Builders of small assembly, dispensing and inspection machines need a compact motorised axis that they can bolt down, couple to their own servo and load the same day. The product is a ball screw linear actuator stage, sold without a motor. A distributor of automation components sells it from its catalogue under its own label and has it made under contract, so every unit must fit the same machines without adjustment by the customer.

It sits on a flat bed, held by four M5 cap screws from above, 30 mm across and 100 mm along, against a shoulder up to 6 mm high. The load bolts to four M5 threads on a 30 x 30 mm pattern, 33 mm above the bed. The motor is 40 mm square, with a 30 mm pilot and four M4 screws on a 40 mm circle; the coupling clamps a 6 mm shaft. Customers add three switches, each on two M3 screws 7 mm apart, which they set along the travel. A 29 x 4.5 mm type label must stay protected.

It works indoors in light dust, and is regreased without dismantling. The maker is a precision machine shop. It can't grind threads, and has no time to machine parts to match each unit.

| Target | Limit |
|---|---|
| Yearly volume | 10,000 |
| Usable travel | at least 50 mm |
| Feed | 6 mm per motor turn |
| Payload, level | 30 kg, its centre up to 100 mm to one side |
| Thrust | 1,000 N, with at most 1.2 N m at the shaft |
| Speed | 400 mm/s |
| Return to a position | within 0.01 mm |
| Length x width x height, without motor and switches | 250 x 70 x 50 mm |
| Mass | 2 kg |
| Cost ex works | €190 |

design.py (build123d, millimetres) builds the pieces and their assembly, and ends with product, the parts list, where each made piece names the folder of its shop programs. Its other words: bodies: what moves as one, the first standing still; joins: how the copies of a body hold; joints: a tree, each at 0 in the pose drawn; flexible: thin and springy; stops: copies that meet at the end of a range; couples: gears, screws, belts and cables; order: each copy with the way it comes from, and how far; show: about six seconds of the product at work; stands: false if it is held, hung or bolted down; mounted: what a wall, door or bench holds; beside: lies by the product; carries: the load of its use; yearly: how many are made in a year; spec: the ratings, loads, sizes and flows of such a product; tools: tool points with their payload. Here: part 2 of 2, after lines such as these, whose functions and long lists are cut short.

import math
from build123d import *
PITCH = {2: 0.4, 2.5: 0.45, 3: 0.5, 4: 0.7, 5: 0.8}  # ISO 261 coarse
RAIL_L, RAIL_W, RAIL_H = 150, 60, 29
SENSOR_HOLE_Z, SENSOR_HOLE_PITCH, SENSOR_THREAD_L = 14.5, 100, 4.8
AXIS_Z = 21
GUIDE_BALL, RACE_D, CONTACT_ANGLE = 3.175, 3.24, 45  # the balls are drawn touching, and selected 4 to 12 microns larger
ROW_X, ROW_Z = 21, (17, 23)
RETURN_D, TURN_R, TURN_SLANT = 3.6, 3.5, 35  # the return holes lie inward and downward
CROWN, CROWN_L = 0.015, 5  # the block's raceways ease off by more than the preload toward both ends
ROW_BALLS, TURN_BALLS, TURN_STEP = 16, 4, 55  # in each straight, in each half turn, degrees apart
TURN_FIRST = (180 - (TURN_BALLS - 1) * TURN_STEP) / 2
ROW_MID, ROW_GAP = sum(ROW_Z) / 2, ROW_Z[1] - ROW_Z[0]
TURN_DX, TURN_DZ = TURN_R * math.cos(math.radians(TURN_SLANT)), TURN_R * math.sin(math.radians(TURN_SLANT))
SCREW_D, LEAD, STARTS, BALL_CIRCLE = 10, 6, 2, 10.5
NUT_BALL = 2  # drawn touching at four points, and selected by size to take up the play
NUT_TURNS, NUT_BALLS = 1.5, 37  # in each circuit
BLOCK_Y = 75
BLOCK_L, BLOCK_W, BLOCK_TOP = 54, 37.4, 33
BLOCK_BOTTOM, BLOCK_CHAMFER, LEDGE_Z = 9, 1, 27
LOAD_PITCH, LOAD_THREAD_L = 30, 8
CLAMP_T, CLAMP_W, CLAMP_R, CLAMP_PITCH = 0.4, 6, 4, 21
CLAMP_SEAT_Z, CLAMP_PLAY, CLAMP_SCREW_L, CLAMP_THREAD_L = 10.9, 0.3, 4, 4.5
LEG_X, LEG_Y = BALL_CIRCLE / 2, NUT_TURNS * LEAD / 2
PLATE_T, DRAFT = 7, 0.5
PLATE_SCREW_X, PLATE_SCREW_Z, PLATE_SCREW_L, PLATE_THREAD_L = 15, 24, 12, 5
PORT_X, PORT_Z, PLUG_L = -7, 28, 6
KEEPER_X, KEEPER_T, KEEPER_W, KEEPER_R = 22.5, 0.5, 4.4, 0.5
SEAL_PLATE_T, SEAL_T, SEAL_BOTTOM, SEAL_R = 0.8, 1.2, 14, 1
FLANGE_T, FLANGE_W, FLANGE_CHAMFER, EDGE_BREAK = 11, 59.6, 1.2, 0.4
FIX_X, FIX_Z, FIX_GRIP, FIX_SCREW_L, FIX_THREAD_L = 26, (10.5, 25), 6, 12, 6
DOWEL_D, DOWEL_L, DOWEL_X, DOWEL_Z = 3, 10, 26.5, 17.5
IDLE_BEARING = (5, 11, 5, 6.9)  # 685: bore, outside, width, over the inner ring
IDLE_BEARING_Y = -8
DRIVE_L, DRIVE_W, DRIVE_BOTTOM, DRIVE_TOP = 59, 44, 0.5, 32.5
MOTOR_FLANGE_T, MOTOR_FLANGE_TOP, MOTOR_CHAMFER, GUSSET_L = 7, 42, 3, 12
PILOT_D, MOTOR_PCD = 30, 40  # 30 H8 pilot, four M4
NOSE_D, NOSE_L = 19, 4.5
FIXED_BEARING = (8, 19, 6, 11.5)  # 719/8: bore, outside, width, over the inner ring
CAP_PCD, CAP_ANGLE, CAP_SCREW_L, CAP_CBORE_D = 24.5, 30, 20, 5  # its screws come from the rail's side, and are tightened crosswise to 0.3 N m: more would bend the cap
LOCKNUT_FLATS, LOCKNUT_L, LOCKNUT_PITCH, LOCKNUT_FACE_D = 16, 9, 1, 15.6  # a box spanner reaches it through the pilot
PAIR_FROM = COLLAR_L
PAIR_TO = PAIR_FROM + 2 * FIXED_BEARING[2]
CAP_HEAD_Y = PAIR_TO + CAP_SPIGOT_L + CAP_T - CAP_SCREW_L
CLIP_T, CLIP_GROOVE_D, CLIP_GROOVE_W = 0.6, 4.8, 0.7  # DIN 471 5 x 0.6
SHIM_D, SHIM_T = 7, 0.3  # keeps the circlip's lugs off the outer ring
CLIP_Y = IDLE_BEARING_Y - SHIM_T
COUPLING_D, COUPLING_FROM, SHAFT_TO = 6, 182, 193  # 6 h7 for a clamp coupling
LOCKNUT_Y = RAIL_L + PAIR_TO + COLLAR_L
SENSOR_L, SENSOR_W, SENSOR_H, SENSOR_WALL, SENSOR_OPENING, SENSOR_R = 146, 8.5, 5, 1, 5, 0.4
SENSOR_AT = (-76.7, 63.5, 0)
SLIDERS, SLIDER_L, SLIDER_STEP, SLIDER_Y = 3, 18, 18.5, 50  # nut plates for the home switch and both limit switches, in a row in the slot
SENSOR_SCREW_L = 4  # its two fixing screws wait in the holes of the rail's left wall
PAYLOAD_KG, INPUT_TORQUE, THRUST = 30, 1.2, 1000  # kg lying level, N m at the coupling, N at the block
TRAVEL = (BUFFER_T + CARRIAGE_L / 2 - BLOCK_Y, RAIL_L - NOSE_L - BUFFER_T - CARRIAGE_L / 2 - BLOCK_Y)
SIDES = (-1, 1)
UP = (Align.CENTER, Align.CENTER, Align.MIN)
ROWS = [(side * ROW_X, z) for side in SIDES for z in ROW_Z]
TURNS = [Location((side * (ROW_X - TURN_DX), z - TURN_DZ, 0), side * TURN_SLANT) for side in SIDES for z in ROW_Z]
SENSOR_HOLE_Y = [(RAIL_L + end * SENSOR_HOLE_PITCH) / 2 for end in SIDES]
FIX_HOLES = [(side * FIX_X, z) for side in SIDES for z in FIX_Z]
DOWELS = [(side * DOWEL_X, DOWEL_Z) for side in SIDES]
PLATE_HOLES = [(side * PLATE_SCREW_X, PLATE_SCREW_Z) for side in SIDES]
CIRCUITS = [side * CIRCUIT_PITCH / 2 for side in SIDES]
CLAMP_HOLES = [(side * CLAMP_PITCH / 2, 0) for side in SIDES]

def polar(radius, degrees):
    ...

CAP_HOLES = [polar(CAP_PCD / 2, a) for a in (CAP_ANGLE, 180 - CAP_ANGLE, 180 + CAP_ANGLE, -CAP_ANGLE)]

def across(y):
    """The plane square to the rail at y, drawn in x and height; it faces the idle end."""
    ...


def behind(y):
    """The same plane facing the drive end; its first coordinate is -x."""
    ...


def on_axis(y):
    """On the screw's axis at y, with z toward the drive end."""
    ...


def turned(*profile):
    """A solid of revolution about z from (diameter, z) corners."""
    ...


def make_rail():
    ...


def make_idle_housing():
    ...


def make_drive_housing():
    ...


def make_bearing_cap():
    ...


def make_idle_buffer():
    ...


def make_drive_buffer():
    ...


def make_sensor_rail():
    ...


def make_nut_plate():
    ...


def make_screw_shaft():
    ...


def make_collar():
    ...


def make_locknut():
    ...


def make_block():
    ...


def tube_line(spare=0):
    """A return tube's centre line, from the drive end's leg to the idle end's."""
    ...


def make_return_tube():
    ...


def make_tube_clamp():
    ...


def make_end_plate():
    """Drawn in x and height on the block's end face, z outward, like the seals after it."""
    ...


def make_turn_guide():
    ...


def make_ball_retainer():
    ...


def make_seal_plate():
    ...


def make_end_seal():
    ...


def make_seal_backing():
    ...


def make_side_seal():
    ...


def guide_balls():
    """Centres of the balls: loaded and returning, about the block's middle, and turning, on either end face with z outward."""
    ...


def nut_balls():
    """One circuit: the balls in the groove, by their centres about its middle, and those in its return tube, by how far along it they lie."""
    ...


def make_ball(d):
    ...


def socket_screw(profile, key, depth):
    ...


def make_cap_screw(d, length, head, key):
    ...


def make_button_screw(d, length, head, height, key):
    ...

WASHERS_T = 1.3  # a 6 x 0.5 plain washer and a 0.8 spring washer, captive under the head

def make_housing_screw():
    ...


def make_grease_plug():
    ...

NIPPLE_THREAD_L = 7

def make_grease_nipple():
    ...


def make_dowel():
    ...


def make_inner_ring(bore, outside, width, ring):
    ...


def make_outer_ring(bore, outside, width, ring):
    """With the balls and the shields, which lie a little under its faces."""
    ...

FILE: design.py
def make_shim():
    with BuildPart() as shim:
        Cylinder(SHIM_D / 2, SHIM_T, align=UP)
        Hole(IDLE_BEARING[0] / 2 + 0.03)
    return shim.part


def make_circlip():
    inner, lug, back, wide, gap, hole = CLIP_GROOVE_D / 2, 2.5, 1.1, 1.7, 0.8, 1
    with BuildPart() as clip:
        with BuildSketch():
            with Locations((0, 0.2 * back)):
                Circle(inner + 0.8 * back)
            with Locations((0, -0.6 * inner)):
                Rectangle(2 * wide + gap, inner + lug, align=(Align.CENTER, Align.MAX))
            Circle(inner + lug, mode=Mode.INTERSECT)
            Circle(inner, mode=Mode.SUBTRACT)
            Rectangle(gap, inner + 2 * lug, align=(Align.CENTER, Align.MAX), mode=Mode.SUBTRACT)
            with Locations((0, hole - inner - lug)), GridLocations(wide + gap, 0, 2, 1):
                Circle(hole / 2, mode=Mode.SUBTRACT)
        extrude(amount=CLIP_T)
    return clip.part


SET_SCREW_L, SET_TIP_D, SET_TIP_OUT, SET_TIP_L = 4, 1.4, 0.7, 1.5


def make_set_screw():
    end = [(0, SET_TIP_L), (SET_TIP_D, SET_TIP_L), (SET_TIP_D, SET_TIP_OUT), (2.4, SET_TIP_OUT), (3, SET_TIP_OUT + 0.3)]
    return socket_screw([*end, (3, SET_SCREW_L - 0.3), (2.4, SET_SCREW_L), (0, SET_SCREW_L)], 1.5, 1.2)


def make_set_screw_tip():
    return turned((0, 0), (SET_TIP_D, 0), (SET_TIP_D, SET_TIP_L), (0, SET_TIP_L))


if __name__ == "__main__":
    carriage = Location((0, BLOCK_Y, 0))
    circuits = [carriage * Pos(0, middle, 0) for middle in CIRCUITS]
    hands = [carriage, carriage * Rot(0, 0, 180)]
    ends = [hand * across(-BLOCK_L / 2).location for hand in hands]
    seals = [end * Pos(0, 0, PLATE_T) for end in ends]
    seats = [seal * Pos(0, 0, SEAL_PLATE_T) for seal in seals]
    loaded, returning, turning = guide_balls()
    (in_groove, in_tube), tube = nut_balls(), tube_line()
    pair = [on_axis(RAIL_L + PAIR_FROM + k * FIXED_BEARING[2]) for k in range(2)]
    set_screw = Location((0, LOCKNUT_Y + LOCKNUT_L / 2, AXIS_Z + FIXED_BEARING[0] / 2))

    guide_ball, nut_ball = make_ball(GUIDE_BALL), make_ball(NUT_BALL)
    end_plate, turn_guide, ball_retainer = make_end_plate(), make_turn_guide(), make_ball_retainer()
    seal_plate, end_seal, seal_backing, side_seal = make_seal_plate(), make_end_seal(), make_seal_backing(), make_side_seal()
    collar, dowel, return_tube, nut_plate = make_collar(), make_dowel(), make_return_tube(), make_nut_plate()
    housing_screw, sensor_screw = make_housing_screw(), make_cap_screw(2.5, SENSOR_SCREW_L, 4.5, 2)
    inner_ring, outer_ring = make_inner_ring(*FIXED_BEARING), make_outer_ring(*FIXED_BEARING)
    cap_screw = make_cap_screw(2.5, CAP_SCREW_L, 4.5, 2)
    plate_screw = make_button_screw(3, PLATE_SCREW_L, 5.7, 1.65, 2)
    clamp_screw = make_button_screw(2.5, CLAMP_SCREW_L, 4.7, 1.4, 1.5)

    assembly = Compound(children=[
        Location() * make_rail(),  # Rail-1
        Location() * make_idle_housing(),  # Idle housing-1
        Location((0, RAIL_L, 0)) * make_drive_housing(),  # Drive housing-1
        *[Location((x, y - DOWEL_L / 2, z), (-90, 0, 0)) * dowel for y in (0, RAIL_L) for x, z in DOWELS],  # Dowel
        *[seat.location * Pos(*at) * housing_screw for seat in (across(-FIX_GRIP), behind(RAIL_L + FIX_GRIP)) for at in FIX_HOLES],  # Housing screw
        on_axis(0) * make_idle_buffer(),  # Idle buffer-1
        Location((0, RAIL_L - NOSE_L, AXIS_Z), (90, 0, 0)) * make_drive_buffer(),  # Drive buffer-1
        on_axis(IDLE_BEARING_Y) * make_outer_ring(*IDLE_BEARING),  # Idle bearing outer ring-1
        *[place * outer_ring for place in pair],  # Fixed bearing outer ring
        on_axis(RAIL_L + PAIR_TO) * make_bearing_cap(),  # Bearing cap-1
        *[across(RAIL_L + CAP_HEAD_Y).location * Pos(x, AXIS_Z + z) * cap_screw for x, z in CAP_HOLES],  # Cap screw
        Location(SENSOR_AT) * make_sensor_rail(),  # Sensor rail-1
        *[Location((SENSOR_AT[0], SLIDER_Y + (k - (SLIDERS - 1) / 2) * SLIDER_STEP, SENSOR_WALL)) * nut_plate for k in range(SLIDERS)],  # Nut plate
        *[Location((-RAIL_W / 2, y, SENSOR_HOLE_Z), (0, -90, 0)) * sensor_screw for y in SENSOR_HOLE_Y],  # Sensor rail screw
        on_axis(0) * Rot(0, 0, -360 * (BLOCK_Y + CIRCUITS[0] + LEG_Y) / LEAD) * make_screw_shaft(),  # Screw shaft-1
        on_axis(IDLE_BEARING_Y) * make_inner_ring(*IDLE_BEARING),  # Idle bearing inner ring-1
        on_axis(CLIP_Y) * make_shim(),  # Shim-1
        on_axis(CLIP_Y - CLIP_T) * make_circlip(),  # Circlip-1
        *[place * inner_ring for place in pair],  # Fixed bearing inner ring
        *[on_axis(y) * collar for y in (RAIL_L, RAIL_L + PAIR_TO)],  # Collar
        on_axis(LOCKNUT_Y) * make_locknut(),  # Locknut-1
        set_screw * make_set_screw(),  # Set screw-1
        set_screw * make_set_screw_tip(),  # Set screw tip-1
        carriage * make_block(),  # Block-1
        *[circuit * return_tube for circuit in circuits],  # Return tube
        carriage * Pos(0, 0, CLAMP_SEAT_Z - CLAMP_T) * make_tube_clamp(),  # Tube clamp-1
        *[carriage * Location((x, y, CLAMP_SEAT_Z - CLAMP_T), (180, 0, 0)) * clamp_screw for x, y in CLAMP_HOLES],  # Clamp screw
        *[circuit * Pos(*at) * nut_ball for circuit in circuits for at in in_groove + [tube @ (s / tube.length) for s in in_tube]],  # Nut ball
        *[carriage * Pos(*at) * guide_ball for at in loaded + returning] + [end * Pos(*at) * guide_ball for end in ends for at in turning],  # Guide ball
        *[end * turn * turn_guide for end in ends for turn in TURNS],  # Turn guide
        *[end * end_plate for end in ends],  # End plate
        *[hand * Pos(KEEPER_X, 0, ROW_MID) * ball_retainer for hand in hands],  # Ball retainer
        *[hand * seal_backing for hand in hands],  # Seal backing
        *[hand * side_seal for hand in hands],  # Side seal
        *[seal * seal_plate for seal in seals],  # Seal plate
        *[seal * end_seal for seal in seals],  # End seal
        *[seat * Pos(*at) * plate_screw for seat in seats for at in PLATE_HOLES],  # Plate screw
        seats[0] * Pos(PORT_X, PORT_Z) * make_grease_nipple(),  # Grease nipple-1
        seats[1] * Pos(PORT_X, PORT_Z, -SEAL_PLATE_T) * make_grease_plug(),  # Grease plug-1
    ])


def copies(name, last, first=1):
    return [f"{name}-{k}" for k in range(first, last + 1)]


def thread(male, d, pitch, z0, z1):
    return {"male": male, "d": d, "pitch": pitch, "from": [0, 0, z0], "to": [0, 0, z1]}


def put(names, way, travel, **more):
    return {"put": [names] if isinstance(names, str) else names, "from": way, "travel": travel, **more}


def moves(places):
    return [list(b - a) for a, b in zip(places, places[1:])]


def fill_guide(side):
    """One side, which lies up. The balls go in at its open raceways, two at a time, and are pushed round the turns, to the middle of the return holes first."""
    (loaded, returning, _), half, row = guide_balls(), BLOCK_L / 2, 0 if side < 0 else len(ROW_Z)
    lower, steps = TURNS[row].position, []

    def way_out(end, since):
        """From so many degrees into the turn, counted from the return hole."""
        arc = [polar(TURN_R, since + (180 - since) * k / 6) for k in range(7)]
        turn = [Vector(lower.X - side * u * TURN_DX / TURN_R, end * (half + v), lower.Y - u * TURN_DZ / TURN_R) for u, v in arc]
        inside = turn[-1] - (0, end * CROWN_L, 0)
        return [*turn, inside, inside + (2 * side * GUIDE_BALL, 0, 0)]

    def pair(first, apart, places):
        steps.append({"put": [f"Guide ball-{first + 1 + k * apart}" for k in (row, row + 1)], "path": moves(places)})

    for k in sorted(range(ROW_BALLS), key=lambda k: abs(loaded[k][1])):
        place = Vector(returning[row * ROW_BALLS + k])
        pair(STRAIGHT + k, ROW_BALLS, [place, *way_out(math.copysign(1, place.Y), 0)])
    for n, end in enumerate(SIDES):
        for k in range(TURN_BALLS):
            same_hand = side * end < 0
            first = 2 * STRAIGHT + n * TURNING + (TURN_BALLS - 1 - k if same_hand else k) + n * (len(ROW_Z) - 2 * row) * TURN_BALLS
            pair(first, TURN_BALLS, way_out(end, TURN_FIRST + k * TURN_STEP))
    in_rows = copies("Guide ball", (row + len(ROW_Z)) * ROW_BALLS, row * ROW_BALLS + 1)
    return [*steps, *(put(in_rows[k::2], [side, 0, 0], 5) for k in range(2))]


def fill_nut(circuit):
    """The balls drop in at the seat of the drive end's leg, and the screw is turned to draw them round."""
    leg = tube_line() % 0 * NUT_BALL
    return [{"put": [f"Nut ball-{k}"], "path": [[0, LEG_Y - y, 0], list(leg), [0, 0, BLOCK_BOTTOM - AXIS_Z]], "lead": LEAD, "at": ON_AXIS}
            for k, (_, y, _) in enumerate(nut_balls()[0], circuit * NUT_BALLS + 1)]


def fill_tube(circuit):
    """A return tube takes its balls from the middle outward, each through the nearer leg."""
    line, (in_groove, in_tube), steps = tube_line(), nut_balls(), []
    for k, s in sorted(enumerate(in_tube, circuit * NUT_BALLS + len(in_groove) + 1), key=lambda ball: abs(ball[1] - line.length / 2)):
        start, end = s / line.length, round(s / line.length)
        count = math.ceil(abs(end - start) * line.length / (NUT_BALL / 2))
        way = [line @ (start + (end - start) * n / count) for n in range(count + 1)]
        steps.append({"put": [f"Nut ball-{k}"], "path": [*moves(way), [0, 0, NUT_BALL]]})
    return steps


LEFT, RIGHT, IDLE, DRIVE, BELOW, ABOVE = [-1, 0, 0], [1, 0, 0], [0, -1, 0], [0, 1, 0], [0, 0, -1], [0, 0, 1]
ON_AXIS = [0, 0, AXIS_Z]
STRAIGHT, TURNING = len(ROWS) * ROW_BALLS, len(ROWS) * TURN_BALLS
BLACK_STEEL, BLACK_ALLOY, BROWN = "blackened steel", "#434345 paint", "#74412a rubber"
FIXED_NAME = "angular contact ball bearing 719/8, 8 x 19 x 6, sealed, matched face to face"
SET_SCREW_NAME = "set screw with brass tip M3 x 4, socket 1.5"

# A bare axis: motor, coupling, brake, switches and their cables belong to the machine that it is built into.
product = {
    "name": "Ball screw linear actuator stage, 60 x 33 mm, 6 mm lead",
    "yearly": 10000,
    "pieces": {
        "Rail": {"folder": "rail", "material": "steel C45", "finish": BLACK_STEEL},
        "Idle housing": {"folder": "idle_housing", "material": "aluminium A380", "finish": BLACK_ALLOY},
        "Drive housing": {"folder": "drive_housing", "material": "aluminium A380", "finish": BLACK_ALLOY},
        "Idle buffer": {"folder": "idle_buffer", "material": "TPU", "finish": "black rubber"},
        "Drive buffer": {"folder": "drive_buffer", "material": "TPU", "finish": "black rubber"},
        "Bearing cap": {"folder": "bearing_cap", "material": "steel C45", "finish": BLACK_STEEL},
        "Sensor rail": {"folder": "sensor_rail", "material": "aluminium 6063-T6", "finish": "anodised aluminium"},
        "Nut plate": {"folder": "nut_plate", "material": "aluminium 6063-T6", "finish": "aluminium"},
        "Screw shaft": {"folder": "screw_shaft", "material": "case-hardening steel 16MnCr5", "finish": BLACK_STEEL, "threads": [thread(True, FIXED_BEARING[0], LOCKNUT_PITCH, LOCKNUT_Y, COUPLING_FROM)]},
        "Collar": {"folder": "collar", "material": "steel C45", "finish": BLACK_STEEL},
        "Locknut": {"folder": "locknut", "material": "steel C45", "finish": BLACK_STEEL, "threads": [thread(False, FIXED_BEARING[0], LOCKNUT_PITCH, 0, LOCKNUT_L)]},
        "Block": {"folder": "block", "material": "case-hardening steel 16MnCr5", "finish": BLACK_STEEL},
        "Return tube": {"folder": "return_tube", "material": "stainless steel 304", "finish": "stainless steel"},
        "Tube clamp": {"folder": "tube_clamp", "material": "stainless spring steel 301", "finish": "stainless steel", "flexible": True},
        "Turn guide": {"folder": "turn_guide", "material": "acetal (POM)", "finish": "white plastic"},
        "End plate": {"folder": "end_plate", "material": "PA6-GF30", "finish": "#4a4a4a plastic"},
        "Ball retainer": {"folder": "ball_retainer", "material": "stainless steel 304", "finish": "stainless steel", "flexible": True},
        "Seal backing": {"folder": "seal_backing", "material": "stainless steel 304", "finish": "stainless steel"},
        "Side seal": {"folder": "side_seal", "material": "rubber NBR", "finish": BROWN},
        "Seal plate": {"folder": "seal_plate", "material": "stainless steel 304", "finish": "stainless steel"},
        "End seal": {"folder": "end_seal", "material": "rubber NBR", "finish": BROWN},
        "Guide ball": {"bought": f"BALL {GUIDE_BALL}"},
        "Nut ball": {"bought": f"BALL {NUT_BALL}"},
        "Dowel": {"bought": f"ISO2338 {DOWEL_D}x{DOWEL_L}"},
        "Housing screw": {"bought": f"socket cap screw M3x{FIX_SCREW_L} with captive spring and plain washer", "material": "steel", "finish": "nickel steel",
                          "threads": [thread(True, 3, PITCH[3], 0, WASHERS_T - FIX_SCREW_L)]},
        "Sensor rail screw": {"bought": f"ISO4762 M2.5x{SENSOR_SCREW_L}", "finish": BLACK_STEEL},
        # Cap, plate and clamp screws, nipple and plug have no washer: they are set with threadlocker.
        "Cap screw": {"bought": f"ISO4762 M2.5x{CAP_SCREW_L}", "finish": BLACK_STEEL},
        "Plate screw": {"bought": f"ISO7380 M3x{PLATE_SCREW_L}", "finish": BLACK_STEEL},
        "Clamp screw": {"bought": f"ISO7380 M2.5x{CLAMP_SCREW_L}", "finish": BLACK_STEEL},
        "Grease plug": {"bought": f"ISO4026 M3x{PLUG_L}", "finish": BLACK_STEEL},
        "Grease nipple": {"bought": "miniature ball-head grease nipple M3", "material": "brass", "finish": "brass", "grams": 0.6, "threads": [thread(True, 3, PITCH[3], 0, -NIPPLE_THREAD_L)]},
        "Idle bearing inner ring": {"bought": "BEARING 685"},
        "Idle bearing outer ring": {"bought": "BEARING 685"},
        "Fixed bearing inner ring": {"bought": FIXED_NAME, "material": "bearing steel", "finish": "bright steel", "grams": 2.4},
        "Fixed bearing outer ring": {"bought": FIXED_NAME, "material": "bearing steel", "finish": "bright steel", "grams": 4.8},
        "Shim": {"bought": f"shim ring {IDLE_BEARING[0]} x {SHIM_D} x {SHIM_T}", "material": "steel", "finish": "bright steel", "grams": 0.04},
        "Circlip": {"bought": "shaft circlip DIN 471 5 x 0.6, groove 4.8 x 0.7", "material": "spring steel", "finish": "blackened spring steel", "grams": 0.09, "flexible": True},
        "Set screw": {"bought": SET_SCREW_NAME, "material": "steel, 45H", "finish": "black steel", "grams": 0.12, "threads": [thread(True, 3, PITCH[3], SET_TIP_OUT, SET_SCREW_L)]},
        "Set screw tip": {"bought": SET_SCREW_NAME, "material": "brass", "finish": "brass", "grams": 0.02},
    },
    "bodies": {
        "frame": ["Rail-1"],
        "screw": ["Screw shaft-1", "Idle bearing inner ring-1", "Shim-1", "Circlip-1", *copies("Fixed bearing inner ring", 2), *copies("Collar", 2), "Locknut-1", "Set screw-1", "Set screw tip-1"],
        "block": ["Block-1", *copies("Return tube", 2), "Tube clamp-1", *copies("Clamp screw", 2), *copies("Nut ball", 2 * NUT_BALLS), *copies("Guide ball", 2 * (STRAIGHT + TURNING)),
                  *copies("Turn guide", 8), *copies("End plate", 2), *copies("Ball retainer", 2), *copies("Seal backing", 2), *copies("Side seal", 2),
                  *copies("Seal plate", 2), *copies("End seal", 2), *copies("Plate screw", 4), "Grease nipple-1", "Grease plug-1"],
    },
    "joins": [
        *([dowel, "Rail-1", "press"] for dowel in copies("Dowel", 4)),
        *([plate, "Block-1", "press"] for plate in copies("End plate", 2)),
        *([plate, "Sensor rail-1", "rests"] for plate in copies("Nut plate", SLIDERS)),
        ["Idle buffer-1", "Idle housing-1", "snap"],
        ["Drive buffer-1", "Drive housing-1", "snap"],
        *([f"End seal-{k}", f"Seal plate-{k}", "overmould"] for k in (1, 2)),
        *([f"Side seal-{k}", f"Seal backing-{k}", "overmould"] for k in (1, 2)),
    ],
    "joints": [
        {"name": "screw", "type": "hinge", "on": "frame", "moves": "screw", "at": ON_AXIS, "axis": IDLE, "range": [mm * 360 / LEAD for mm in TRAVEL]},
        {"name": "travel", "type": "slide", "on": "frame", "moves": "block", "at": [0, BLOCK_Y, AXIS_Z], "axis": DRIVE, "range": list(TRAVEL)},
    ],
    "couples": [{"follows": "travel", "drive": "screw", "ratio": LEAD / 360, "between": ["Nut ball-12", "Screw shaft-1"], "starts": STARTS}],
    "stops": [
        {"joint": "travel", "at": TRAVEL[0], "between": ["End seal-1", "Idle buffer-1"]},
        {"joint": "travel", "at": TRAVEL[1], "between": ["End seal-2", "Drive buffer-1"]},
    ],
    "order": [
        *({"group": f"return {k + 1}", "steps": [{"put": [f"Return tube-{k + 1}"]}, *fill_tube(k)]} for k in range(2)),
        *({"group": f"side seal {k}", "steps": [{"put": [f"Seal backing-{k}"]}, put(f"Side seal-{k}", ABOVE, 8)]} for k in (1, 2)),
        *({"group": f"end seal {k}", "steps": [{"put": [f"Seal plate-{k}"]}, put(f"End seal-{k}", way, 5)]} for k, way in ((1, IDLE), (2, DRIVE))),
        *({"group": f"end cap {k}", "steps": [{"put": [f"End plate-{k}"]}, put(copies("Turn guide", 4 * k, 4 * k - 3), way, 6)]} for k, way in ((1, DRIVE), (2, IDLE))),
        {"group": "carriage", "steps": [
            {"put": ["Block-1"]},
            put("@end cap 1", IDLE, 12),
            put("@end cap 2", DRIVE, 12),
            # Each side gets its retainer, whose legs are spread over their posts, before the block is turned over
            *fill_guide(1),
            put("Ball retainer-1", RIGHT, 14),
            *fill_guide(-1),
            put("Ball retainer-2", LEFT, 14),
            put("@side seal 1", RIGHT, 8),
            put("@side seal 2", LEFT, 8),
            put("@end seal 1", IDLE, 6),
            put(copies("Plate screw", 2), IDLE, 16),
            put("Grease nipple-1", IDLE, 10),
            put("@end seal 2", DRIVE, 6),
            put(copies("Plate screw", 4, 3), DRIVE, 16),
            put("Grease plug-1", DRIVE, 10),
            # Underside up, with the screw between centres; grease keeps the balls in the tubes
            put("Screw shaft-1", DRIVE, 126),
            *fill_nut(0),
            put("@return 1", BELOW, 15),
            *fill_nut(1),
            put("@return 2", BELOW, 15),
            put("Tube clamp-1", BELOW, 6),
            put(copies("Clamp screw", 2), BELOW, 10),
        ]},
        {"group": "drive end", "steps": [
            {"put": ["Drive housing-1"]},
            *(put([f"Fixed bearing outer ring-{k}", f"Fixed bearing inner ring-{k}"], DRIVE, 56) for k in (1, 2)),
            put("Bearing cap-1", DRIVE, 45),
            put(copies("Cap screw", 4), IDLE, 28),
            put("Drive buffer-1", IDLE, 6),
        ]},
        {"group": "idle end", "steps": [{"put": ["Idle housing-1"]}, put("Idle buffer-1", DRIVE, 6)]},
        {"put": ["Rail-1"]},
        put(copies("Dowel", 2), IDLE, 8),
        put(copies("Dowel", 4, 3), DRIVE, 8),
        put("@carriage", DRIVE, 165),
        put("Collar-1", DRIVE, 45),
        put("@drive end", DRIVE, 56),
        put("Collar-2", DRIVE, 44),
        put("Locknut-1", DRIVE, 40),
        put(["Set screw-1", "Set screw tip-1"], ABOVE, 10),
        # Each housing is set at assembly: the block is run to its end and centres it on the screw, and only then are its screws tightened
        put(copies("Housing screw", 8, 5), DRIVE, 65),
        put("@idle end", IDLE, 20),
        put(["Idle bearing outer ring-1", "Idle bearing inner ring-1"], IDLE, 10),
        put("Shim-1", IDLE, 5),
        put("Circlip-1", IDLE, 5),
        put(copies("Housing screw", 4), IDLE, 18),
        put(copies("Sensor rail screw", 2), LEFT, 8),
        put("Sensor rail-1", ABOVE, 10),
        *(put(plate, IDLE, SENSOR_L) for plate in reversed(copies("Nut plate", SLIDERS))),
    ],
    # Four M5 cap screws of the user's hold the rail's floor down on the machine's bed
    "stands": False,
    "mounted": ["Rail-1"],
    "beside": ["Sensor rail-1", *copies("Nut plate", SLIDERS)],
    "tools": [{"on": "Block-1", "at": [0, BLOCK_Y, BLOCK_TOP], "payload_kg": PAYLOAD_KG}],
    "show": [
        {"move": {"screw": TRAVEL[1] * 360 / LEAD}, "seconds": 1.5},
        {"move": {"screw": TRAVEL[0] * 360 / LEAD}, "seconds": 3},
        {"move": {"screw": 0}, "seconds": 1.5},
    ],
    "carries": [{"on": ["Block-1"], "newtons": PAYLOAD_KG * 9.81}],
    "spec": {
        "size": [None, FLANGE_T + RAIL_L + DRIVE_L, MOTOR_FLANGE_TOP],
        "grams": 1700,
        # "rated" is the most that the shaft takes from the user's motor
        "work": [{"drive": "screw", "by": "motor", "out": "travel", "travel": TRAVEL[1] - TRAVEL[0], "newtons": THRUST, "rated": INPUT_TORQUE * 1000}],
        "loads": [{"joint": "screw", "newton_metres": INPUT_TORQUE}],
        "mates": [["Block-1", f"holes {LOAD_PITCH}"], ["Drive housing-1", f"PCD {MOTOR_PCD}"]],
    },
}
